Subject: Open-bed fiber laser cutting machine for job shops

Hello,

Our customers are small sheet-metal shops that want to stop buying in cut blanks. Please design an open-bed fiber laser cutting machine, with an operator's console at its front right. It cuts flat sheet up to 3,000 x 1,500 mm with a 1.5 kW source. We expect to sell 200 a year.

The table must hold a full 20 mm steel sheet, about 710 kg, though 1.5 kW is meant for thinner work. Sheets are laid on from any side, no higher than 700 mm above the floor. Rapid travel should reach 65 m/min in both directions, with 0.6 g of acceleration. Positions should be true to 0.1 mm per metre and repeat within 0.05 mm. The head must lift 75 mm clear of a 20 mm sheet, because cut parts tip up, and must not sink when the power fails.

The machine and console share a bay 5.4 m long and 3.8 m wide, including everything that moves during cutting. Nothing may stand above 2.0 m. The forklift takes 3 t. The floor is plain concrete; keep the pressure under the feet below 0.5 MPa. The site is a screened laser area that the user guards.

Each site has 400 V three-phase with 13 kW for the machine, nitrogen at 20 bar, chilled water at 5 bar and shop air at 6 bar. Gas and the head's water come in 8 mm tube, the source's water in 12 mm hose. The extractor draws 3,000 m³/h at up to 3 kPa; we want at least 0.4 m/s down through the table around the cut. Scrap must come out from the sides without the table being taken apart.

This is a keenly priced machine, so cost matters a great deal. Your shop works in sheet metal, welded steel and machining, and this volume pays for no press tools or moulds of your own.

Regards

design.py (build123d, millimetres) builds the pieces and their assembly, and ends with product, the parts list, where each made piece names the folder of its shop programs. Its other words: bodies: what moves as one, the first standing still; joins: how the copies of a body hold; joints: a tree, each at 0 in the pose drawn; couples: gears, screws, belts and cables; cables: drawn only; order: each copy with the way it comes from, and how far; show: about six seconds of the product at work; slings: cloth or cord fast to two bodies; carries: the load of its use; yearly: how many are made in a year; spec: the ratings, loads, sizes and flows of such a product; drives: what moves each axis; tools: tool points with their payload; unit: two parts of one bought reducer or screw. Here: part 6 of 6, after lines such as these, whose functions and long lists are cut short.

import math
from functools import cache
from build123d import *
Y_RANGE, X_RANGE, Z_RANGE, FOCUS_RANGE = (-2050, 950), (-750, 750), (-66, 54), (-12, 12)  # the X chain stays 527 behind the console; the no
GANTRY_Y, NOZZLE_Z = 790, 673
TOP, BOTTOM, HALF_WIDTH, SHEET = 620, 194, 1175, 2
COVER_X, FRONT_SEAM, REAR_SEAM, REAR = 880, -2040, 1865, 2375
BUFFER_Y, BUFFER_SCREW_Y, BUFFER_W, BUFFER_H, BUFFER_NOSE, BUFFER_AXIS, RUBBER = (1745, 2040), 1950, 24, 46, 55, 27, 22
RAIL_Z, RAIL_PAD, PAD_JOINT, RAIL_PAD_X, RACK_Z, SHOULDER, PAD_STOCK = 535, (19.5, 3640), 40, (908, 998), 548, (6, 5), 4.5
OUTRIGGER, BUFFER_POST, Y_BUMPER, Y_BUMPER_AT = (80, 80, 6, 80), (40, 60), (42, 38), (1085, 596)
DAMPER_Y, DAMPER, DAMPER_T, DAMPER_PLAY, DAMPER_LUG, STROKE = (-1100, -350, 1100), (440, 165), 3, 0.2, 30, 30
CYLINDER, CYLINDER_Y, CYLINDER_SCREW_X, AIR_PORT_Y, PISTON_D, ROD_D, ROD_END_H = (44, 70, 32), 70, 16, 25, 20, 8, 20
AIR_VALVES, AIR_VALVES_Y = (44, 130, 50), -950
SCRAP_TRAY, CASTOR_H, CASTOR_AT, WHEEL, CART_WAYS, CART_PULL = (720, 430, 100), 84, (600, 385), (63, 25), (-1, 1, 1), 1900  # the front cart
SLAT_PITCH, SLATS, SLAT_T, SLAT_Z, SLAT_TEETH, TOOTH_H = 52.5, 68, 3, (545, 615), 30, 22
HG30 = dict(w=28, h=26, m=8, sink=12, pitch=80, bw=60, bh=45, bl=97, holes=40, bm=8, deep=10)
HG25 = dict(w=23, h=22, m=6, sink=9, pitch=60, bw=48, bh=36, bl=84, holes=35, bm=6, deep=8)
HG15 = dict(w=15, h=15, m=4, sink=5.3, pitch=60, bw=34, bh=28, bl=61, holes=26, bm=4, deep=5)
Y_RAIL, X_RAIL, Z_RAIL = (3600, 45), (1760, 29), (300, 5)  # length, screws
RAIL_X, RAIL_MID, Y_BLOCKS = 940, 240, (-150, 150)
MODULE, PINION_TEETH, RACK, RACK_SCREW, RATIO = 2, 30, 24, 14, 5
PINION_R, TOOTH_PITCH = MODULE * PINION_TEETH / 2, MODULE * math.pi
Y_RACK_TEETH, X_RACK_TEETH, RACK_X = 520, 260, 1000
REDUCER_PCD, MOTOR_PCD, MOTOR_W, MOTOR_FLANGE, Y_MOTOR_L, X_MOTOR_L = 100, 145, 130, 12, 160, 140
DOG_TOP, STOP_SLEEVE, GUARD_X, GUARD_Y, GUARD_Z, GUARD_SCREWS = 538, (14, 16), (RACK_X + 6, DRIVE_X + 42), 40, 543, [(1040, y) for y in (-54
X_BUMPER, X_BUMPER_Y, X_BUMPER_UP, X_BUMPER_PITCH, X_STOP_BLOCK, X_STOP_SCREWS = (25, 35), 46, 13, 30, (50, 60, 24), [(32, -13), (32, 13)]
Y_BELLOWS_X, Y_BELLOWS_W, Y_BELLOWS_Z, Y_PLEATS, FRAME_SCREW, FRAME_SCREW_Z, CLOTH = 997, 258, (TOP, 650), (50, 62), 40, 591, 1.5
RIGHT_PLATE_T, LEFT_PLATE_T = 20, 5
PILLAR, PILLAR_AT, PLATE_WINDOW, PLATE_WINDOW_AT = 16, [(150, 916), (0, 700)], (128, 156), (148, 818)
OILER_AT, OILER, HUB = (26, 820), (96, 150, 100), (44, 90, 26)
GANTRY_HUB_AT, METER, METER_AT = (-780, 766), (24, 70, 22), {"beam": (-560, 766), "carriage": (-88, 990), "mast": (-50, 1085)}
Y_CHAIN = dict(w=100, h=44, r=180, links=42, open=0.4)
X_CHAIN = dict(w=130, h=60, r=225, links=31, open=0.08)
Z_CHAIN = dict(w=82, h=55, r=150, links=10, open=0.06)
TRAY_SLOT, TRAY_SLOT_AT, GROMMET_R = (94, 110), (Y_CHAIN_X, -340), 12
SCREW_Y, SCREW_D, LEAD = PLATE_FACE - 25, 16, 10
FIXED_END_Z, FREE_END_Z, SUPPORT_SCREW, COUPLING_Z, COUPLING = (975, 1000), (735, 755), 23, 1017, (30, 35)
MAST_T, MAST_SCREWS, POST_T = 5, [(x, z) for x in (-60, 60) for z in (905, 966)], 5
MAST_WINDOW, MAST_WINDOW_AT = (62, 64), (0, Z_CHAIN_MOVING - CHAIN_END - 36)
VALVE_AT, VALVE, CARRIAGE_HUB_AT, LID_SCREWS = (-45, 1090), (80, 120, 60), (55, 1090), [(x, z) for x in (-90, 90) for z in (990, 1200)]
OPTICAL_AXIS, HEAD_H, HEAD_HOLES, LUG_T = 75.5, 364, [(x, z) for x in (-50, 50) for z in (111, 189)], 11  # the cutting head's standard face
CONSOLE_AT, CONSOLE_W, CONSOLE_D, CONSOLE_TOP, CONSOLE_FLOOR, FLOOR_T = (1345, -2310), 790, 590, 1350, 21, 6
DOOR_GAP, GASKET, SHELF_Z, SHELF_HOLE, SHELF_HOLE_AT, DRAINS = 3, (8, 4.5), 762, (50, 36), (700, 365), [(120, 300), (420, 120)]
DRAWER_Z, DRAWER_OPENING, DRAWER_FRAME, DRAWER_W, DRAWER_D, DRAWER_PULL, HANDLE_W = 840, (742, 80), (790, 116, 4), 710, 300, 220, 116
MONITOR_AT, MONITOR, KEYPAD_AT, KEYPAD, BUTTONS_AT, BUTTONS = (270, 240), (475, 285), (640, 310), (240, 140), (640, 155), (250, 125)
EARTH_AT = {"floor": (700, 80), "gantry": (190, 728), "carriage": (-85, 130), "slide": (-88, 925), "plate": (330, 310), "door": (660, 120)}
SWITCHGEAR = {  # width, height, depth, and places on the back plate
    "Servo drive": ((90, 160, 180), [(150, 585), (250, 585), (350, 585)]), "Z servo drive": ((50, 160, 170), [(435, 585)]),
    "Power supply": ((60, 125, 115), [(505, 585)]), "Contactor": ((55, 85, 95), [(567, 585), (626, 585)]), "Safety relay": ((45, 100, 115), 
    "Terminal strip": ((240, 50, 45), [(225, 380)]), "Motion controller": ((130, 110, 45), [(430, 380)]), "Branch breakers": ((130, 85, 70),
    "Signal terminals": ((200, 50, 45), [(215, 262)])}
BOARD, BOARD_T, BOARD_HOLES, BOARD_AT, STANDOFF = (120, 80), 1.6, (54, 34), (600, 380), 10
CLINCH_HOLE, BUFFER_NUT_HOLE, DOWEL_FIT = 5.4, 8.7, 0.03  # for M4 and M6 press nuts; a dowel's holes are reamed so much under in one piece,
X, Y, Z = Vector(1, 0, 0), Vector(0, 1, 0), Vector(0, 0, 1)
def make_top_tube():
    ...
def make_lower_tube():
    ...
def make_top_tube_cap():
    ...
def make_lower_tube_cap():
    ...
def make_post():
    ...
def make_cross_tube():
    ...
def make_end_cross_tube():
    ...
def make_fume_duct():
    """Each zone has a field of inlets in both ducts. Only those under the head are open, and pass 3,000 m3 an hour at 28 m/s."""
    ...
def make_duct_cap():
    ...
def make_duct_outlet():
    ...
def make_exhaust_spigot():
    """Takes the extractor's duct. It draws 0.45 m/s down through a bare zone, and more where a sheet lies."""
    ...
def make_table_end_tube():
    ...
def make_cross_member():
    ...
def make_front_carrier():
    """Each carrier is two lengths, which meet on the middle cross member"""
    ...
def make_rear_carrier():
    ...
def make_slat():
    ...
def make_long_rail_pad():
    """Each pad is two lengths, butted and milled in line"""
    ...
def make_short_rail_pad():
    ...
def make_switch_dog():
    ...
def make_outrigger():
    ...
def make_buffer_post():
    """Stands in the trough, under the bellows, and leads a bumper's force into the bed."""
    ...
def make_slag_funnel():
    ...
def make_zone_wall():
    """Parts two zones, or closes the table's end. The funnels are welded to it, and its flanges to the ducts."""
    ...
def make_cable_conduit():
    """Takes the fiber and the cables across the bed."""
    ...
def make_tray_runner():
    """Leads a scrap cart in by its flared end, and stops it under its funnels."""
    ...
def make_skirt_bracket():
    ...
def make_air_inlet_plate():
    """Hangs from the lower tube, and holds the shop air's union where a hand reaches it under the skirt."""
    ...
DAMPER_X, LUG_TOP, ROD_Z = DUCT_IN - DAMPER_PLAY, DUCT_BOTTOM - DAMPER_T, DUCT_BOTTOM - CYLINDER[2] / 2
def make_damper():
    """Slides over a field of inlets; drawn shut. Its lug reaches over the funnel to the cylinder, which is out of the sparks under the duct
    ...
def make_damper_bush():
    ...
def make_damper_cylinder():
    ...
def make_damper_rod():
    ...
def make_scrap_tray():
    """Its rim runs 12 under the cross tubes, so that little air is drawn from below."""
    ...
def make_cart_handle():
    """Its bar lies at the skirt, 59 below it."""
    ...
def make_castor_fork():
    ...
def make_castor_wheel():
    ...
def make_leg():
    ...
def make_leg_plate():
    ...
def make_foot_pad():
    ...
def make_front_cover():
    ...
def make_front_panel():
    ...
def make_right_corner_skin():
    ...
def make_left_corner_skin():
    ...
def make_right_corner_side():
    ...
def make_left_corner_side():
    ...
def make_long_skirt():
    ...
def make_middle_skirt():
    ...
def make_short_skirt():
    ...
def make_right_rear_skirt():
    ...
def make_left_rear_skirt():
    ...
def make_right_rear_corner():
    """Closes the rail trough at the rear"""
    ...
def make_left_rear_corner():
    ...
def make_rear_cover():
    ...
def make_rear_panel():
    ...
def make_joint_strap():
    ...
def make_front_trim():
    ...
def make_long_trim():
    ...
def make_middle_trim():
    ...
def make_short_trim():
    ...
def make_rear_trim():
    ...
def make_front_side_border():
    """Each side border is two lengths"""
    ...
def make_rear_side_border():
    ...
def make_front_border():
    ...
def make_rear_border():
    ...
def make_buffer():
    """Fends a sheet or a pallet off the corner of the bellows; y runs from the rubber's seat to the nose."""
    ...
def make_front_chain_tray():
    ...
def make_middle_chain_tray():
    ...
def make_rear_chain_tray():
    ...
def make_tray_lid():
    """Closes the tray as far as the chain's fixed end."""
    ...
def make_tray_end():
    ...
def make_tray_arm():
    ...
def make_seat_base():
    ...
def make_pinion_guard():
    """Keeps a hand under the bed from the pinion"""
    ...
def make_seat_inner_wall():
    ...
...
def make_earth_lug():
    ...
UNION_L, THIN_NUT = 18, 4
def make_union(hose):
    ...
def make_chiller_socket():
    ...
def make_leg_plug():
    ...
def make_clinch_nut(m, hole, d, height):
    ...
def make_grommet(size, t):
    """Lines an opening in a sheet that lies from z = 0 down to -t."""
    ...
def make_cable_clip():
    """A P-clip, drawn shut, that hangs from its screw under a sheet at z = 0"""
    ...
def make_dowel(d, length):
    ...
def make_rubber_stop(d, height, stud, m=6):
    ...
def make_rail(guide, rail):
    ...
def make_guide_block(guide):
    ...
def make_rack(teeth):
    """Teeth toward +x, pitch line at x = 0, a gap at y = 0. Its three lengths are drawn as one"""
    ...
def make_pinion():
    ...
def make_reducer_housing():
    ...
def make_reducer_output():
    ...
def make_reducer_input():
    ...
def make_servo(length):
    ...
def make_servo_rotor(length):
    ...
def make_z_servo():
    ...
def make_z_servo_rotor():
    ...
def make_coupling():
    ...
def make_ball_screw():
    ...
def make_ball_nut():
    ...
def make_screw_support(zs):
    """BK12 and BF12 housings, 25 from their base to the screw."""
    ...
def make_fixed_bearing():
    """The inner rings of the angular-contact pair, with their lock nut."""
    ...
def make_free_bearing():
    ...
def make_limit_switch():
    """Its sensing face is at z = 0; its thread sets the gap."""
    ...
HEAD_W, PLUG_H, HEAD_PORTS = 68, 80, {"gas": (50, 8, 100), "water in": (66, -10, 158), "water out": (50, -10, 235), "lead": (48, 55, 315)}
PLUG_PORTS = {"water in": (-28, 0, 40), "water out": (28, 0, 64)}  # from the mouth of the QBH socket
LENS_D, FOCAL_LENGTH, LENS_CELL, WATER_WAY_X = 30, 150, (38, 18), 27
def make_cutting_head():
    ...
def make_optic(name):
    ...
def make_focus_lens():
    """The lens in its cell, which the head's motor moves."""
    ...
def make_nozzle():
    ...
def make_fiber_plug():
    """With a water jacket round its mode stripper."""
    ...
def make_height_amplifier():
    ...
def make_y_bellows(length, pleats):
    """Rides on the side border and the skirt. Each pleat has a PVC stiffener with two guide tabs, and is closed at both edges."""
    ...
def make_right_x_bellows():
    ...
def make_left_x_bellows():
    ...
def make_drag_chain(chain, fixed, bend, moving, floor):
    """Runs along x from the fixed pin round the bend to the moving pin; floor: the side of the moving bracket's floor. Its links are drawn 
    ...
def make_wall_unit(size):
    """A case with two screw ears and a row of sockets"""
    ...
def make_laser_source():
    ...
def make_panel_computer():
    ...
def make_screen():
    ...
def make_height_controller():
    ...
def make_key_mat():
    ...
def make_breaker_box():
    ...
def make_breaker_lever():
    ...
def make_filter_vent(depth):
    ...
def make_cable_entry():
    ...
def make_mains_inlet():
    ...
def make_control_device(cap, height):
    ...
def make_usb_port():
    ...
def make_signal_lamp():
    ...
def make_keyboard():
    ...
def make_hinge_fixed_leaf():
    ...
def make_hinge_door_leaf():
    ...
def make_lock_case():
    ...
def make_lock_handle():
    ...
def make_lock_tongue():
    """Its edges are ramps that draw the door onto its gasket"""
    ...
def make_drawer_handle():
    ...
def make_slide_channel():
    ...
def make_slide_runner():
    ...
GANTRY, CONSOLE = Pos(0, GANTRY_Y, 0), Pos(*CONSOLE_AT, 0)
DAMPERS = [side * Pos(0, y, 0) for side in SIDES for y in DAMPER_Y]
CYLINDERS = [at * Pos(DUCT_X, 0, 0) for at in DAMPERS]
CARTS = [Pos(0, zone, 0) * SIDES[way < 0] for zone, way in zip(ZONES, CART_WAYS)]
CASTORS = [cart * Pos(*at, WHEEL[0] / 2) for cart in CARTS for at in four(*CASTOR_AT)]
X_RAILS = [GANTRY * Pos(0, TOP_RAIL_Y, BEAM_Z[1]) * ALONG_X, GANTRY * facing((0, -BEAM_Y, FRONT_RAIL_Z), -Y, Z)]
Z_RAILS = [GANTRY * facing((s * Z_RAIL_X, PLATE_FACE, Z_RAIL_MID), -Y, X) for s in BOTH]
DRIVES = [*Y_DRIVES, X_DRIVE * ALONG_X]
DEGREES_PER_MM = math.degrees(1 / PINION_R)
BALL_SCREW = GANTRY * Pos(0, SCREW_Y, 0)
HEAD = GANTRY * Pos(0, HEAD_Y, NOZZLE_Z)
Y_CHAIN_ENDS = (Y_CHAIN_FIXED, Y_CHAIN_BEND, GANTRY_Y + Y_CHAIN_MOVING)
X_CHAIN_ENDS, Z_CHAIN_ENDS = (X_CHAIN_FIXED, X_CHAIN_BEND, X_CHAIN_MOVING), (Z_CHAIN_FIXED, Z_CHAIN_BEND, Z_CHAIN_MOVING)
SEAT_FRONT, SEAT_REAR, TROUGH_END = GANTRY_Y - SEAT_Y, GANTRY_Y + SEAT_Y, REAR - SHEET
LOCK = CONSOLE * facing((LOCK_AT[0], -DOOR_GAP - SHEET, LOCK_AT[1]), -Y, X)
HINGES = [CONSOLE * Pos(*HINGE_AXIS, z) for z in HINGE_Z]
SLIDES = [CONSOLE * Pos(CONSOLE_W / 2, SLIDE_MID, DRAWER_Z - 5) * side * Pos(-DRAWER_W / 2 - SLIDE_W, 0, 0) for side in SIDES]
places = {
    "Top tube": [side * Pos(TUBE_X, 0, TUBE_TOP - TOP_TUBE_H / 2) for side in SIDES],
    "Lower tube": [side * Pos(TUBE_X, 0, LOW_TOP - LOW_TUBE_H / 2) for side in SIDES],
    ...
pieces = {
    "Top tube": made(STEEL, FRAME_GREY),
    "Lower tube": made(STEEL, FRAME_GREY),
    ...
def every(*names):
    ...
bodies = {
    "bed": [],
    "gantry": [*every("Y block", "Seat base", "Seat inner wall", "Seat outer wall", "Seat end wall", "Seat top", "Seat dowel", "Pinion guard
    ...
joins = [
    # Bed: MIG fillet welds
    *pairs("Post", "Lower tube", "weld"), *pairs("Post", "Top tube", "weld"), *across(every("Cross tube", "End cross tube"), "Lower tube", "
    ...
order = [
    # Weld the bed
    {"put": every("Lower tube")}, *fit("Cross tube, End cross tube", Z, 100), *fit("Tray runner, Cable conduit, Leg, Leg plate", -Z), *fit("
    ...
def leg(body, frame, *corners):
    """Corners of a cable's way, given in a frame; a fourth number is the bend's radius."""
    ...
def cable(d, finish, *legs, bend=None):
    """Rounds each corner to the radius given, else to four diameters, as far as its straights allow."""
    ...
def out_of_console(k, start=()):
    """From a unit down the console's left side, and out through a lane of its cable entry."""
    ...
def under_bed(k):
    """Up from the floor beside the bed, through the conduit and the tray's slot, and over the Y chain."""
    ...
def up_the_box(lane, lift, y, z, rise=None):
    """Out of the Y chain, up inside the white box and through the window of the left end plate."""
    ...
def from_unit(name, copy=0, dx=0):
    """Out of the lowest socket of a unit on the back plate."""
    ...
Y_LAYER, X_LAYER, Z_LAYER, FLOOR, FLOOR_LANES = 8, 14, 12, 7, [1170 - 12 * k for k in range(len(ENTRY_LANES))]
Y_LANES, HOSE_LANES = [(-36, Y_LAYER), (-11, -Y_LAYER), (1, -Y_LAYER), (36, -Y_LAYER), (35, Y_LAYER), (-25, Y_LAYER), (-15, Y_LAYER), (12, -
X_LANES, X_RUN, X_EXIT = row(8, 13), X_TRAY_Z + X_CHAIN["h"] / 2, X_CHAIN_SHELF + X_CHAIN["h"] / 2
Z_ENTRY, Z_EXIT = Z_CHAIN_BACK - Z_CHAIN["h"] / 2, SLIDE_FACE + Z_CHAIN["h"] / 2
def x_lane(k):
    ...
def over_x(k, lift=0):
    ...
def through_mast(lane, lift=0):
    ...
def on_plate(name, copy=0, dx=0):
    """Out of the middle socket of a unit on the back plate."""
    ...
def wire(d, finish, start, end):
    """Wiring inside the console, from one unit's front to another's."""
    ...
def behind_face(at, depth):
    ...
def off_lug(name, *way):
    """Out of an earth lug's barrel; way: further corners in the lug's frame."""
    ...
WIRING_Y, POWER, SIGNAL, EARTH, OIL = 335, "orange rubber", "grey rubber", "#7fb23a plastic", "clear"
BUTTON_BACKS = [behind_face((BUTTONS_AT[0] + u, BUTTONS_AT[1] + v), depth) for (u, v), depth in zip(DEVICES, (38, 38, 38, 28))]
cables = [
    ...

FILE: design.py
    wire(4, SIGNAL, BUTTON_BACKS[3][:2], behind_face((MONITOR_AT[0] + 160, MONITOR_AT[1]), 60)[:2]),
    # Earth
    cable(5, EARTH, leg("bed", CONSOLE, *on_plate("Terminal strip", dx=100)), off_lug("plate", (LUG_L + 28, 0, 100))[::-1]),
    cable(5, EARTH, leg("bed", CONSOLE, *on_plate("Terminal strip", dx=110)), off_lug("floor", (LUG_L + 28, 0, 220))[::-1]),
    cable(5, EARTH, off_lug("floor", (LUG_L + 28, 0, 120), (40, 0, 330)), off_lug("door", (LUG_L + 90, 0, 40))[::-1]),  # slack for the door's swing
    cable(6, EARTH, out_of_console(7, from_unit("Terminal strip", dx=-60)), off_lug("bed", (LUG_L + 110, 0, 130))[::-1]),
    cable(5, EARTH, off_lug("bed", (LUG_L + 60, -90, 120)), under_bed(7), up_the_box(*Y_LANES[7], 0, EARTH_AT["gantry"][1], 120)[:2], off_lug("gantry")[::-1]),
    cable(5, EARTH, off_lug("gantry"), leg("gantry", GANTRY, (-1165, x_lane(3), 770), (-1165, x_lane(3), X_RUN + X_LAYER)), over_x(3, X_LAYER),
          leg("carriage", GANTRY, (-15, x_lane(3), X_EXIT - X_LAYER), (-15, EARTH_AT["carriage"][1], 990)), off_lug("carriage")[::-1]),
    cable(5, EARTH, off_lug("carriage"), leg("carriage", GANTRY, (-22, Z_ENTRY - Z_LAYER, 1000)), through_mast(-22, Z_LAYER), off_lug("slide", (LUG_L + 150, 0, 25))[::-1]),
]


def joint(name, kind, on, moves, frame, axis, **more):
    return {"name": name, "type": kind, "on": on, "moves": moves, "at": list(frame.position), "axis": list(axis), **more}


def port_mouth(name, ports=HEAD_PORTS, z=0):
    return list((HEAD * Pos(*ports[name]) * Pos(0, 0, z - 2)).position)


# Thrust: motor torque x 5 x 0.95 over the pinion's radius; on Z, 1.27 N m x 0.9 through the 10 mm lead. Peaks are three times that.
Y_THRUST, X_THRUST, Z_THRUST = round(2 * 7.2 * RATIO * 950 / PINION_R), round(4.8 * RATIO * 950 / PINION_R), round(1.27 * 900 * math.tau / LEAD)
RAPID = round(2000 / 60 / RATIO * math.tau * PINION_R)
AIR_PUSH, AIR_PULL = (round(0.6 * math.pi / 4 * (PISTON_D ** 2 - d ** 2)) for d in (0, ROD_D))  # at 6 bar
CUT_Z, MIDDLE_DAMPERS = SLAT_Z[1] + 3 - NOZZLE_Z, ("damper 2", "damper 5")  # 1 mm over a sheet of 2
RACK_DRIVES = [("right", "Y", 1, "gantry", "Y pinion-1", "Y rack-1"), ("left", "Y", -1, "gantry", "Y pinion-2", "Y rack-2"), ("X", "X", -1, "carriage", "X pinion-1", "X rack-1")]


def copies(name, piece):
    return [at * piece for at in places[name]]


if __name__ == "__main__":
    assembly = Compound(children=[
        *copies("Top tube", make_top_tube()),  # Top tube
        *copies("Lower tube", make_lower_tube()),  # Lower tube
        *copies("Top tube cap", make_top_tube_cap()),  # Top tube cap
        *copies("Lower tube cap", make_lower_tube_cap()),  # Lower tube cap
        *copies("Post", make_post()),  # Post
        *copies("Cross tube", make_cross_tube()),  # Cross tube
        *copies("End cross tube", make_end_cross_tube()),  # End cross tube
        *copies("Fume duct", make_fume_duct()),  # Fume duct
        *copies("Duct cap", make_duct_cap()),  # Duct cap
        *copies("Duct outlet", make_duct_outlet()),  # Duct outlet
        *copies("Exhaust spigot", make_exhaust_spigot()),  # Exhaust spigot
        *copies("Table end tube", make_table_end_tube()),  # Table end tube
        *copies("Cross member", make_cross_member()),  # Cross member
        *copies("Front carrier", make_front_carrier()),  # Front carrier
        *copies("Rear carrier", make_rear_carrier()),  # Rear carrier
        *copies("Long rail pad", make_long_rail_pad()),  # Long rail pad
        *copies("Short rail pad", make_short_rail_pad()),  # Short rail pad
        *copies("Switch dog", make_switch_dog()),  # Switch dog
        *copies("Outrigger", make_outrigger()),  # Outrigger
        *copies("Buffer post", make_buffer_post()),  # Buffer post
        *copies("Y bumper", make_rubber_stop(*Y_BUMPER, 16, 8)),  # Y bumper
        *copies("Slag funnel", make_slag_funnel()),  # Slag funnel
        *copies("Zone wall", make_zone_wall()),  # Zone wall
        *copies("Cable conduit", make_cable_conduit()),  # Cable conduit
        *copies("Tray runner", make_tray_runner()),  # Tray runner
        *copies("Skirt bracket", make_skirt_bracket()),  # Skirt bracket
        *copies("Air inlet plate", make_air_inlet_plate()),  # Air inlet plate
        *copies("Leg", make_leg()),  # Leg
        *copies("Leg plate", make_leg_plate()),  # Leg plate
        *copies("Foot pad", make_foot_pad()),  # Foot pad
        *copies("Foot stud", make_threaded_rod(20, 120)),  # Foot stud
        *copies("Foot nut", make_nut(20, 30, 18)),  # Foot nut
        *copies("Foot lock nut", make_nut(20, 30, 18)),  # Foot lock nut
        *copies("Leg plug", make_leg_plug()),  # Leg plug
        *copies("Slat", make_slat()),  # Slat
        *copies("Scrap tray", make_scrap_tray()),  # Scrap tray
        *copies("Cart handle", make_cart_handle()),  # Cart handle
        *copies("Castor fork", make_castor_fork()),  # Castor fork
        *copies("Castor wheel", make_castor_wheel()),  # Castor wheel
        *copies("Damper", make_damper()),  # Damper
        *copies("Damper bush", make_damper_bush()),  # Damper bush
        *copies("Bush screw", make_cap_screw(6, 12)),  # Bush screw
        *copies("Damper cylinder", make_damper_cylinder()),  # Damper cylinder
        *copies("Damper rod", make_damper_rod()),  # Damper rod
        *copies("Cylinder screw", make_cap_screw(5, 40)),  # Cylinder screw
        *copies("Rod screw", make_cap_screw(5, 25)),  # Rod screw
        *copies("Air valves", make_wall_unit(AIR_VALVES)),  # Air valves
        *copies("Air valve screw", make_button_screw(4, 12)),  # Air valve screw
        *copies("Y rail", make_rail(HG30, Y_RAIL)),  # Y rail
        *copies("Y rail screw", make_cap_screw(8, 25)),  # Y rail screw
        *copies("Y rack", make_rack(Y_RACK_TEETH)),  # Y rack
        *copies("Y rack screw", make_cap_screw(6, 30)),  # Y rack screw
        *copies("Y rack dowel", make_dowel(6, 36)),  # Y rack dowel
        *copies("Front cover", make_front_cover()),  # Front cover
        *copies("Front panel", make_front_panel()),  # Front panel
        *copies("Right corner skin", make_right_corner_skin()),  # Right corner skin
        *copies("Left corner skin", make_left_corner_skin()),  # Left corner skin
        *copies("Right corner side", make_right_corner_side()),  # Right corner side
        *copies("Left corner side", make_left_corner_side()),  # Left corner side
        *copies("Long skirt", make_long_skirt()),  # Long skirt
        *copies("Middle skirt", make_middle_skirt()),  # Middle skirt
        *copies("Short skirt", make_short_skirt()),  # Short skirt
        *copies("Right rear skirt", make_right_rear_skirt()),  # Right rear skirt
        *copies("Left rear skirt", make_left_rear_skirt()),  # Left rear skirt
        *copies("Right rear corner", make_right_rear_corner()),  # Right rear corner
        *copies("Left rear corner", make_left_rear_corner()),  # Left rear corner
        *copies("Rear cover", make_rear_cover()),  # Rear cover
        *copies("Rear panel", make_rear_panel()),  # Rear panel
        *copies("Joint strap", make_joint_strap()),  # Joint strap
        *copies("Front trim", make_front_trim()),  # Front trim
        *copies("Rear trim", make_rear_trim()),  # Rear trim
        *copies("Long trim", make_long_trim()),  # Long trim
        *copies("Middle trim", make_middle_trim()),  # Middle trim
        *copies("Short trim", make_short_trim()),  # Short trim
        *copies("Front side border", make_front_side_border()),  # Front side border
        *copies("Rear side border", make_rear_side_border()),  # Rear side border
        *copies("Front border", make_front_border()),  # Front border
        *copies("Rear border", make_rear_border()),  # Rear border
        *copies("Buffer", make_buffer()),  # Buffer
        *copies("Buffer rubber", make_rubber_stop(20, RUBBER, 12)),  # Buffer rubber
        *copies("Buffer screw", make_cap_screw(6, 30)),  # Buffer screw
        *copies("Buffer nut", make_clinch_nut(6, BUFFER_NUT_HOLE, 11, 4)),  # Buffer nut
        *copies("Cover screw", make_button_screw(5, 10)),  # Cover screw
        *copies("Under screw", make_button_screw(5, 10)),  # Under screw
        *copies("Skirt screw", make_button_screw(5, 8)),  # Skirt screw
        *copies("Tray arm screw", make_button_screw(5, 12)),  # Tray arm screw
        *copies("Strap screw", make_button_screw(5, 10)),  # Strap screw
        *copies("Border screw", make_button_screw(5, 10)),  # Border screw
        *copies("Front chain tray", make_front_chain_tray()),  # Front chain tray
        *copies("Middle chain tray", make_middle_chain_tray()),  # Middle chain tray
        *copies("Rear chain tray", make_rear_chain_tray()),  # Rear chain tray
        *copies("Tray lid", make_tray_lid()),  # Tray lid
        *copies("Tray lid screw", make_button_screw(4, 8)),  # Tray lid screw
        *copies("Tray end", make_tray_end()),  # Tray end
        *copies("Tray arm", make_tray_arm()),  # Tray arm
        *copies("Tray grommet", make_grommet(TRAY_SLOT, SHEET)),  # Tray grommet
        *copies("Y chain tray screw", make_button_screw(5, 10)),  # Y chain tray screw
        *copies("Tray nut", make_nut(5, 8, 4.7)),  # Tray nut
        *copies("Hose union", make_union(8)),  # Hose union
        *copies("Union nut", make_nut(16, 19, THIN_NUT)),  # Union nut
        *copies("Source union", make_union(12)),  # Source union
        *copies("Chiller socket", make_chiller_socket()),  # Chiller socket
        *copies("Door contact socket", make_chiller_socket()),  # Door contact socket
        *copies("Socket nut", make_nut(16, 19, THIN_NUT)),  # Socket nut
        *copies("Press nut", make_clinch_nut(4, CLINCH_HOLE, 7.9, 2)),  # Press nut
        *copies("Earth washer", make_ring(5.3, 10, TOOTHED_T)),  # Earth washer
        *copies("Earth lug", make_earth_lug()),  # Earth lug
        *copies("Earth screw", make_button_screw(5, 8)),  # Earth screw
        *copies("Long earth screw", make_button_screw(5, 10)),  # Long earth screw
        *copies("Earth stud", make_button_screw(5, 12)),  # Earth stud
        *copies("Door stud", make_press_stud(5, 10)),  # Door stud
        *copies("Earth nut", make_nut(5, 8, 4.7)),  # Earth nut
        *copies("Front trough screw", make_button_screw(4, 6)),  # Front trough screw
        *copies("Rear trough screw", make_button_screw(4, 8)),  # Rear trough screw
        *copies("Trough nut", make_nut(4, 7, 3.2)),  # Trough nut
        *copies("Console front", make_console_front()),  # Console front
        *copies("Console back", make_console_back()),  # Console back
        *copies("Console left side", make_console_left_side()),  # Console left side
        *copies("Console floor", make_console_floor()),  # Console floor
        *copies("Console right side", make_console_right_side()),  # Console right side
        *copies("Console shelf", make_console_shelf()),  # Console shelf
        *copies("Shelf grommet", make_grommet(SHELF_HOLE, SHEET)),  # Shelf grommet
        *copies("Plate rail", make_plate_rail()),  # Plate rail
        *copies("Slide rail", make_slide_rail()),  # Slide rail
        *copies("Console foot", make_rubber_stop(40, CONSOLE_FLOOR - FLOOR_T, 8)),  # Console foot
        *copies("Drawer frame", make_drawer_frame()),  # Drawer frame
        *copies("Back plate", make_back_plate()),  # Back plate
        *copies("Back plate screw", make_button_screw(5, 10)),  # Back plate screw
        *copies("Servo drive", make_wall_unit(SWITCHGEAR["Servo drive"][0])),  # Servo drive
        *copies("Z servo drive", make_wall_unit(SWITCHGEAR["Z servo drive"][0])),  # Z servo drive
        *copies("Power supply", make_wall_unit(SWITCHGEAR["Power supply"][0])),  # Power supply
        *copies("Contactor", make_wall_unit(SWITCHGEAR["Contactor"][0])),  # Contactor
        *copies("Safety relay", make_wall_unit(SWITCHGEAR["Safety relay"][0])),  # Safety relay
        *copies("Terminal strip", make_wall_unit(SWITCHGEAR["Terminal strip"][0])),  # Terminal strip
        *copies("Motion controller", make_wall_unit(SWITCHGEAR["Motion controller"][0])),  # Motion controller
        *copies("Branch breakers", make_wall_unit(SWITCHGEAR["Branch breakers"][0])),  # Branch breakers
        *copies("Signal terminals", make_wall_unit(SWITCHGEAR["Signal terminals"][0])),  # Signal terminals
        *copies("Switchgear screw", make_button_screw(4, 8)),  # Switchgear screw
        *copies("Interface board", make_interface_board()),  # Interface board
        *copies("Board spacer", make_ring(3.2, 6, STANDOFF)),  # Board spacer
        *copies("Board screw", make_button_screw(3, 16)),  # Board screw
        *copies("Laser source", make_laser_source()),  # Laser source
        *copies("Source screw", make_button_screw(5, 10)),  # Source screw
        *copies("Panel computer", make_panel_computer()),  # Panel computer
        *copies("Screen", make_screen()),  # Screen
        *copies("Height controller", make_height_controller()),  # Height controller
        *copies("Key mat", make_key_mat()),  # Key mat
        *copies("Button plate", make_button_plate()),  # Button plate
        *copies("Stop button", make_control_device(52, 30)),  # Stop button
        *copies("Start button", make_control_device(26, 12)),  # Start button
        *copies("Key switch", make_control_device(24, 20)),  # Key switch
        *copies("USB port", make_usb_port()),  # USB port
        *copies("Button nut", make_nut(22, 27, 6)),  # Button nut
        *copies("Breaker box", make_breaker_box()),  # Breaker box
        *copies("Breaker lever", make_breaker_lever()),  # Breaker lever
        *copies("Filter fan", make_filter_vent(70)),  # Filter fan
        *copies("Outlet filter", make_filter_vent(18)),  # Outlet filter
        *copies("Cable entry", make_cable_entry()),  # Cable entry
        *copies("Mains inlet", make_mains_inlet()),  # Mains inlet
        *copies("Signal lamp", make_signal_lamp()),  # Signal lamp
        *copies("Panel screw", make_button_screw(4, 10)),  # Panel screw
        *copies("Button plate screw", make_button_screw(4, 6)),  # Button plate screw
        *copies("Side screw", make_button_screw(4, 10)),  # Side screw
        *copies("Lamp screw", make_button_screw(4, 10)),  # Lamp screw
        *copies("Hinge fixed leaf", make_hinge_fixed_leaf()),  # Hinge fixed leaf
        *copies("Hinge screw", make_button_screw(4, 8)),  # Hinge screw
        *copies("Slide channel", make_slide_channel()),  # Slide channel
        *copies("Slide screw", make_button_screw(4, 8)),  # Slide screw
        *copies("Door", make_door()),  # Door

        *copies("Door gasket", make_door_gasket()),  # Door gasket
        *copies("Hinge door leaf", make_hinge_door_leaf()),  # Hinge door leaf
        *copies("Door screw", make_button_screw(4, 8)),  # Door screw
        *copies("Lock case", make_lock_case()),  # Lock case
        *copies("Lock screw", make_button_screw(4, 8)),  # Lock screw
        *copies("Lock handle", make_lock_handle()),  # Lock handle
        *copies("Lock tongue", make_lock_tongue()),  # Lock tongue
        *copies("Tongue washer", make_ring(4.3, 9, 0.8)),  # Tongue washer
        *copies("Tongue screw", make_button_screw(4, 10)),  # Tongue screw
        *copies("Drawer front", make_drawer_front()),  # Drawer front
        *copies("Drawer tray", make_drawer_tray()),  # Drawer tray
        *copies("Drawer handle", make_drawer_handle()),  # Drawer handle
        *copies("Handle screw", make_button_screw(4, 10)),  # Handle screw
        *copies("Slide runner", make_slide_runner()),  # Slide runner
        *copies("Runner screw", make_button_screw(4, 10)),  # Runner screw
        *copies("Keyboard", make_keyboard()),  # Keyboard
        *copies("Y block", make_guide_block(HG30)),  # Y block
        *copies("Seat base", make_seat_base()),  # Seat base
        *copies("Seat inner wall", make_seat_inner_wall()),  # Seat inner wall
        *copies("Seat outer wall", make_seat_outer_wall()),  # Seat outer wall
        *copies("Seat end wall", make_seat_end_wall()),  # Seat end wall
        *copies("Seat top", make_seat_top()),  # Seat top
        *copies("Pinion guard", make_pinion_guard()),  # Pinion guard
        *copies("Guard screw", make_button_screw(5, 10)),  # Guard screw
        *copies("Y block screw", make_cap_screw(8, 20)),  # Y block screw
        *copies("Seat screw", make_cap_screw(8, 25)),  # Seat screw
        *copies("Seat dowel", make_dowel(8, 30)),  # Seat dowel
        *copies("Beam", make_beam()),  # Beam
        *copies("Beam screw", make_cap_screw(10, 30)),  # Beam screw
        *copies("Beam dowel", make_dowel(8, 24)),  # Beam dowel
        *copies("X rail", make_rail(HG25, X_RAIL)),  # X rail
        *copies("X rail screw", make_cap_screw(6, 25)),  # X rail screw
        *copies("X rack", make_rack(X_RACK_TEETH)),  # X rack
        *copies("X rack screw", make_cap_screw(6, 30)),  # X rack screw
        *copies("X rack dowel", make_dowel(6, 36)),  # X rack dowel
        *copies("X stop", make_rubber_stop(*X_BUMPER, 12)),  # X stop
        *copies("X stop block", make_x_stop_block()),  # X stop block
        *copies("X stop screw", make_cap_screw(8, 30)),  # X stop screw
        *copies("X dog screw", make_cap_screw(10, 16)),  # X dog screw
        *copies("Drive plate", make_drive_plate()),  # Drive plate
        *copies("Reducer housing", make_reducer_housing()),  # Reducer housing
        *copies("Reducer output", make_reducer_output()),  # Reducer output
        *copies("Reducer input", make_reducer_input()),  # Reducer input
        *copies("Reducer screw", make_cap_screw(6, 16)),  # Reducer screw
        *copies("Y pinion", make_pinion()),  # Y pinion
        *copies("X pinion", make_pinion()),  # X pinion
        *copies("Pinion set screw", make_threaded_rod(6, 6)),  # Pinion set screw
        *copies("Y servo", make_servo(Y_MOTOR_L)),  # Y servo
        *copies("Y servo rotor", make_servo_rotor(Y_MOTOR_L)),  # Y servo rotor
        *copies("X servo", make_servo(X_MOTOR_L)),  # X servo
        *copies("X servo rotor", make_servo_rotor(X_MOTOR_L)),  # X servo rotor
        *copies("Servo screw", make_cap_screw(8, 25)),  # Servo screw
        *copies("Drive washer", make_ring(8.4, 16, 1.6)),  # Drive washer
        *copies("Drive screw", make_cap_screw(8, 25)),  # Drive screw
        *copies("Limit switch", make_limit_switch()),  # Limit switch
        *copies("Switch nut", make_nut(12, 17, THIN_NUT)),  # Switch nut
        *copies("Right end plate", make_right_end_plate()),  # Right end plate
        *copies("Left end plate", make_left_end_plate()),  # Left end plate
        *copies("Box pillar", make_box_pillar()),  # Box pillar
        *copies("Plate grommet", make_grommet(PLATE_WINDOW, LEFT_PLATE_T)),  # Plate grommet
        *copies("End plate screw", make_cap_screw(8, 25)),  # End plate screw
        *copies("Right frame screw", make_cap_screw(4, 20)),  # Right frame screw
        *copies("Left frame screw", make_button_screw(4, 14)),  # Left frame screw
        *copies("Frame nut", make_nut(4, 7, 3.2)),  # Frame nut
        *copies("Oiler", make_wall_unit(OILER)),  # Oiler
        *copies("Oiler screw", make_button_screw(4, 8)),  # Oiler screw
        *copies("Oil distributor", make_wall_unit(METER)),  # Oil distributor
        *copies("Distributor screw", make_button_screw(4, 10)),  # Distributor screw
        *copies("Sensor box", make_wall_unit(HUB)),  # Sensor box
        *copies("Sensor box screw", make_button_screw(4, 12)),  # Sensor box screw
        *copies("Box skin", make_box_skin()),  # Box skin
        *copies("Box side", make_box_side()),  # Box side
        *copies("Box screw", make_button_screw(5, 8)),  # Box screw
        *copies("X chain tray", make_x_chain_tray()),  # X chain tray
        *copies("Cable tray", make_cable_tray()),  # Cable tray
        *copies("Cable duct", make_cable_duct()),  # Cable duct
        *copies("X tray screw", make_button_screw(5, 10)),  # X tray screw
        *copies("Cable clip", make_cable_clip()),  # Cable clip
        *copies("Clip screw with thread lock", make_button_screw(4, 6)),  # Clip screw with thread lock
        *copies("Duct screw", make_button_screw(4, 8)),  # Duct screw
        *copies("Y chain", make_drag_chain(Y_CHAIN, *Y_CHAIN_ENDS, 1)),  # Y chain
        *copies("Y chain screw", make_button_screw(5, 8)),  # Y chain screw
        *copies("X chain tray screw", make_button_screw(5, 10)),  # X chain tray screw
        *copies("Front Y bellows", make_y_bellows(SEAT_FRONT - FRONT_SEAM, Y_PLEATS[0])),  # Front Y bellows
        *copies("Rear Y bellows", make_y_bellows(TROUGH_END - SEAT_REAR, Y_PLEATS[1])),  # Rear Y bellows
        *copies("Y bellows screw", make_button_screw(4, 10)),  # Y bellows screw
        *copies("X block", make_guide_block(HG25)),  # X block
        *copies("Carriage front", make_carriage_front()),  # Carriage front
        *copies("Carriage deck", make_carriage_deck()),  # Carriage deck
        *copies("X striker", make_x_striker()),  # X striker
        *copies("Striker screw", make_cap_screw(8, 35)),  # Striker screw
        *copies("Right cheek", make_right_cheek()),  # Right cheek
        *copies("Left cheek", make_left_cheek()),  # Left cheek
        *copies("Z motor mount", make_z_motor_mount()),  # Z motor mount
        *copies("X block screw", make_cap_screw(6, 16)),  # X block screw
        *copies("Deck screw", make_cap_screw(6, 20)),  # Deck screw
        *copies("Deck dowel", make_dowel(6, 24)),  # Deck dowel
        *copies("Cheek screw", make_countersunk_screw(5, 16)),  # Cheek screw
        *copies("Z rail", make_rail(HG15, Z_RAIL)),  # Z rail
        *copies("Z datum pin", make_dowel(6, 16)),  # Z datum pin
        *copies("Z stop", make_ring(6.4, *STOP_SLEEVE)),  # Z stop
        *copies("Z stop screw", make_cap_screw(6, 25)),  # Z stop screw
        *copies("Z rail screw", make_cap_screw(4, 20)),  # Z rail screw
        *copies("Fixed support", make_screw_support(FIXED_END_Z)),  # Fixed support
        *copies("Free support", make_screw_support(FREE_END_Z)),  # Free support
        *copies("Support screw", make_cap_screw(6, 45)),  # Support screw
        *copies("Mount screw", make_cap_screw(6, 25)),  # Mount screw
        *copies("Z servo", make_z_servo()),  # Z servo
        *copies("Z servo screw", make_cap_screw(5, 16)),  # Z servo screw
        *copies("Chain post", make_chain_post()),  # Chain post
        *copies("Chain shelf", make_chain_shelf()),  # Chain shelf
        *copies("Post screw", make_cap_screw(6, 16)),  # Post screw
        *copies("Gas valve block", make_wall_unit(VALVE)),  # Gas valve block
        *copies("Valve screw", make_button_screw(4, 8)),  # Valve screw
        *copies("X chain", make_drag_chain(X_CHAIN, *X_CHAIN_ENDS, -1)),  # X chain
        *copies("X chain screw", make_button_screw(5, 8)),  # X chain screw
        *copies("Z chain", make_drag_chain(Z_CHAIN, *Z_CHAIN_ENDS, 1)),  # Z chain
        *copies("Z chain post screw", make_button_screw(5, 8)),  # Z chain post screw
        *copies("Right X bellows", make_right_x_bellows()),  # Right X bellows
        *copies("Left X bellows", make_left_x_bellows()),  # Left X bellows
        *copies("Ear screw", make_button_screw(4, 8)),  # Ear screw
        *copies("Head cover front", make_head_cover_front()),  # Head cover front
        *copies("Right cover side", make_right_cover_side()),  # Right cover side
        *copies("Left cover side", make_left_cover_side()),  # Left cover side
        *copies("Head cover lid", make_head_cover_lid()),  # Head cover lid
        *copies("Name plate", make_name_plate()),  # Name plate
        *copies("Head cover screw", make_button_screw(5, 8)),  # Head cover screw
        *copies("Lid screw", make_button_screw(4, 6)),  # Lid screw
        *copies("Ball screw", make_ball_screw()),  # Ball screw
        *copies("Fixed bearing", make_fixed_bearing()),  # Fixed bearing
        *copies("Free bearing", make_free_bearing()),  # Free bearing
        *copies("Coupling", make_coupling()),  # Coupling
        *copies("Z servo rotor", make_z_servo_rotor()),  # Z servo rotor
        *copies("Z block", make_guide_block(HG15)),  # Z block
        *copies("Z slide", make_z_slide()),  # Z slide
        *copies("Nut block", make_nut_block()),  # Nut block
        *copies("Chain mast", make_chain_mast()),  # Chain mast
        *copies("Switch flag", make_switch_flag()),  # Switch flag
        *copies("Flag screw", make_cap_screw(4, 25)),  # Flag screw
        *copies("Mast grommet", make_grommet(MAST_WINDOW, MAST_T)),  # Mast grommet
        *copies("Ball nut", make_ball_nut()),  # Ball nut
        *copies("Ball nut screw", make_cap_screw(5, 20)),  # Ball nut screw
        *copies("Z block screw", make_cap_screw(4, 25)),  # Z block screw
        *copies("Nut block screw", make_cap_screw(5, 16)),  # Nut block screw
        *copies("Mast screw", make_cap_screw(5, 16)),  # Mast screw
        *copies("Z chain screw", make_button_screw(5, 8)),  # Z chain screw
        *copies("Cutting head", make_cutting_head()),  # Cutting head
        *copies("Lower window", make_optic("Lower window")),  # Lower window
        *copies("Collimator lens", make_optic("Collimator lens")),  # Collimator lens
        *copies("Upper window", make_optic("Upper window")),  # Upper window
        *copies("Focus lens", make_focus_lens()),  # Focus lens
        *copies("Nozzle", make_nozzle()),  # Nozzle
        *copies("Fiber plug", make_fiber_plug()),  # Fiber plug
        *copies("Height amplifier", make_height_amplifier()),  # Height amplifier
        *copies("Amplifier screw", make_cap_screw(3, 20)),  # Amplifier screw
        *copies("Head screw", make_cap_screw(6, 16)),  # Head screw
    ])

product = {
    "name": "Open-bed fiber laser sheet cutter 3015",
    "yearly": 200,
    "pieces": {name: piece if "bought" in piece else {"folder": name.lower().replace(" ", "_"), **piece} for name, piece in pieces.items()},
    "bodies": bodies,
    "joins": joins,
    "joints": [
        joint("Y", "slide", "bed", "gantry", GANTRY * Pos(RAIL_X, 0, RAIL_Z), Y, range=Y_RANGE),
        joint("X", "slide", "gantry", "carriage", X_RAILS[0], X, range=X_RANGE),
        joint("Z", "slide", "carriage", "slide", Z_RAILS[0], Z, range=Z_RANGE),
        *[joint(f"{name} {part}", "hinge", on, f"{name} {part}", drive, Z) for (name, _, _, on, _, _), drive in zip(RACK_DRIVES, DRIVES) for part in ("pinion", "rotor")],
        joint("Z screw", "hinge", "carriage", "Z screw", BALL_SCREW * Pos(0, 0, FIXED_END_Z[0]), Z),
        joint("focus", "slide", "slide", "focus", HEAD * Pos(0, 0, FOCAL_LENGTH), Z, range=FOCUS_RANGE),
        joint("door", "hinge", "bed", "door", HINGES[0], Z, range=(0, 110), after={"lock": 90}, holds_by="hand"),
        joint("lock", "hinge", "door", "lock", LOCK, -Y, range=(0, 90), holds_by=["Lock handle-1", "Lock case-1"]),
        joint("drawer", "slide", "bed", "drawer", SLIDES[0], -Y, range=(0, DRAWER_PULL), holds_by=["Slide runner-1", "Slide channel-1"]),
        *[joint(f"damper {k}", "slide", "bed", f"damper {k}", at * Pos(0, 0, ROD_Z), -Plane(at).y_dir, range=(0, STROKE)) for k, at in enumerate(CYLINDERS, 1)],
        *[joint(f"cart {k}", "slide", "bed", f"cart {k}", at * Pos(0, 0, CASTOR_H), Plane(at).x_dir, range=(0, CART_PULL), comes_out=True) for k, at in enumerate(CARTS, 1)],
        *[joint(f"wheel {k + 1}", "hinge", f"cart {k // 4 + 1}", f"wheel {k + 1}", at, Y) for k, at in enumerate(CASTORS)],
    ],
    "couples": [
        *[{"follows": f"{name} pinion", "drive": axis, "ratio": s * DEGREES_PER_MM, "between": [pinion, rack], "unit": True} for name, axis, s, _, pinion, rack in RACK_DRIVES],
        *[{"follows": f"{name} rotor", "drive": f"{name} pinion", "ratio": RATIO, "between": [f"Reducer input-{k + 1}", f"Reducer output-{k + 1}"], "unit": True} for k, (name, *_) in enumerate(RACK_DRIVES)],
        {"follows": "Z screw", "drive": "Z", "ratio": -360 / LEAD, "between": ["Ball screw-1", "Ball nut-1"], "unit": True},
    ],
    "drives": [
        *[{"joint": "Y", "by": [f"Y servo-{k}", f"Y servo rotor-{k}"], "rated": Y_THRUST / 2, "peak": 1.5 * Y_THRUST, "speed": RAPID, "brake": False} for k in (1, 2)],
        {"joint": "X", "by": ["X servo-1", "X servo rotor-1"], "rated": X_THRUST, "peak": 3 * X_THRUST, "speed": RAPID, "brake": False},
        {"joint": "Z", "by": ["Z servo-1", "Z servo rotor-1"], "rated": Z_THRUST, "peak": 3 * Z_THRUST, "speed": 3000 / 60 * LEAD, "brake": True},
        {"joint": "focus", "by": ["Cutting head-1", "Focus lens-1"], "rated": 15, "peak": 30, "speed": 100, "brake": False},
        *[{"joint": f"damper {k}", "by": [f"Damper cylinder-{k}", f"Damper rod-{k}"], "rated": AIR_PULL, "peak": AIR_PUSH, "speed": 100, "brake": False} for k in range(1, len(DAMPERS) + 1)],
    ],
    "tools": [{"on": "Nozzle-1", "at": list(HEAD.position), "payload_kg": 3.5}],
    "slings": [*[[copy, "bed", "gantry"] for copy in every("Front Y bellows", "Rear Y bellows", "Y chain")],
               *[[copy, "gantry", "carriage"] for copy in every("Right X bellows", "Left X bellows", "X chain")], ["Z chain-1", "carriage", "slide"]],
    "cables": cables,
    "order": order,
    "carries": [{"on": every("Slat"), "newtons": 7000}],  # a full sheet of 20 mm steel
    "show": [
        {"move": {"Y": -950, "X": -380}, "seconds": 1.2}, {"move": {"Z": CUT_Z, "focus": -6, **dict.fromkeys(MIDDLE_DAMPERS, STROKE)}, "seconds": 0.4}, {"light": True, "seconds": 0.2},
        *[{"move": {"X": x, "Y": y}, "seconds": seconds, "steady": True} for x, y, seconds in ((380, -950, 1), (380, -450, 0.7), (200, -200, 0.4), (-200, -200, 0.6), (-380, -450, 0.4), (-380, -950, 0.7))],
        {"move": {"Z": Z_RANGE[1], "focus": 0, **dict.fromkeys(MIDDLE_DAMPERS, 0)}, "seconds": 0.4}, {"move": {"X": 0, "Y": 0, "Z": 0}, "seconds": 1}],
    "spec": {"grams": 2630000, "volts": 400, "watts": 13000, "flows": [
        {"of": "nitrogen", "bar": 20, "in": port_mouth("gas"), "out": list((HEAD * Pos(0, 0, 1)).position), "bore": 1.2},
        {"of": "water", "bar": 5, "in": port_mouth("water in"), "out": port_mouth("water out"), "bore": 3},
        {"of": "water", "bar": 5, "in": port_mouth("water in", PLUG_PORTS, HEAD_H), "out": port_mouth("water out", PLUG_PORTS, HEAD_H), "bore": 3}]},
}
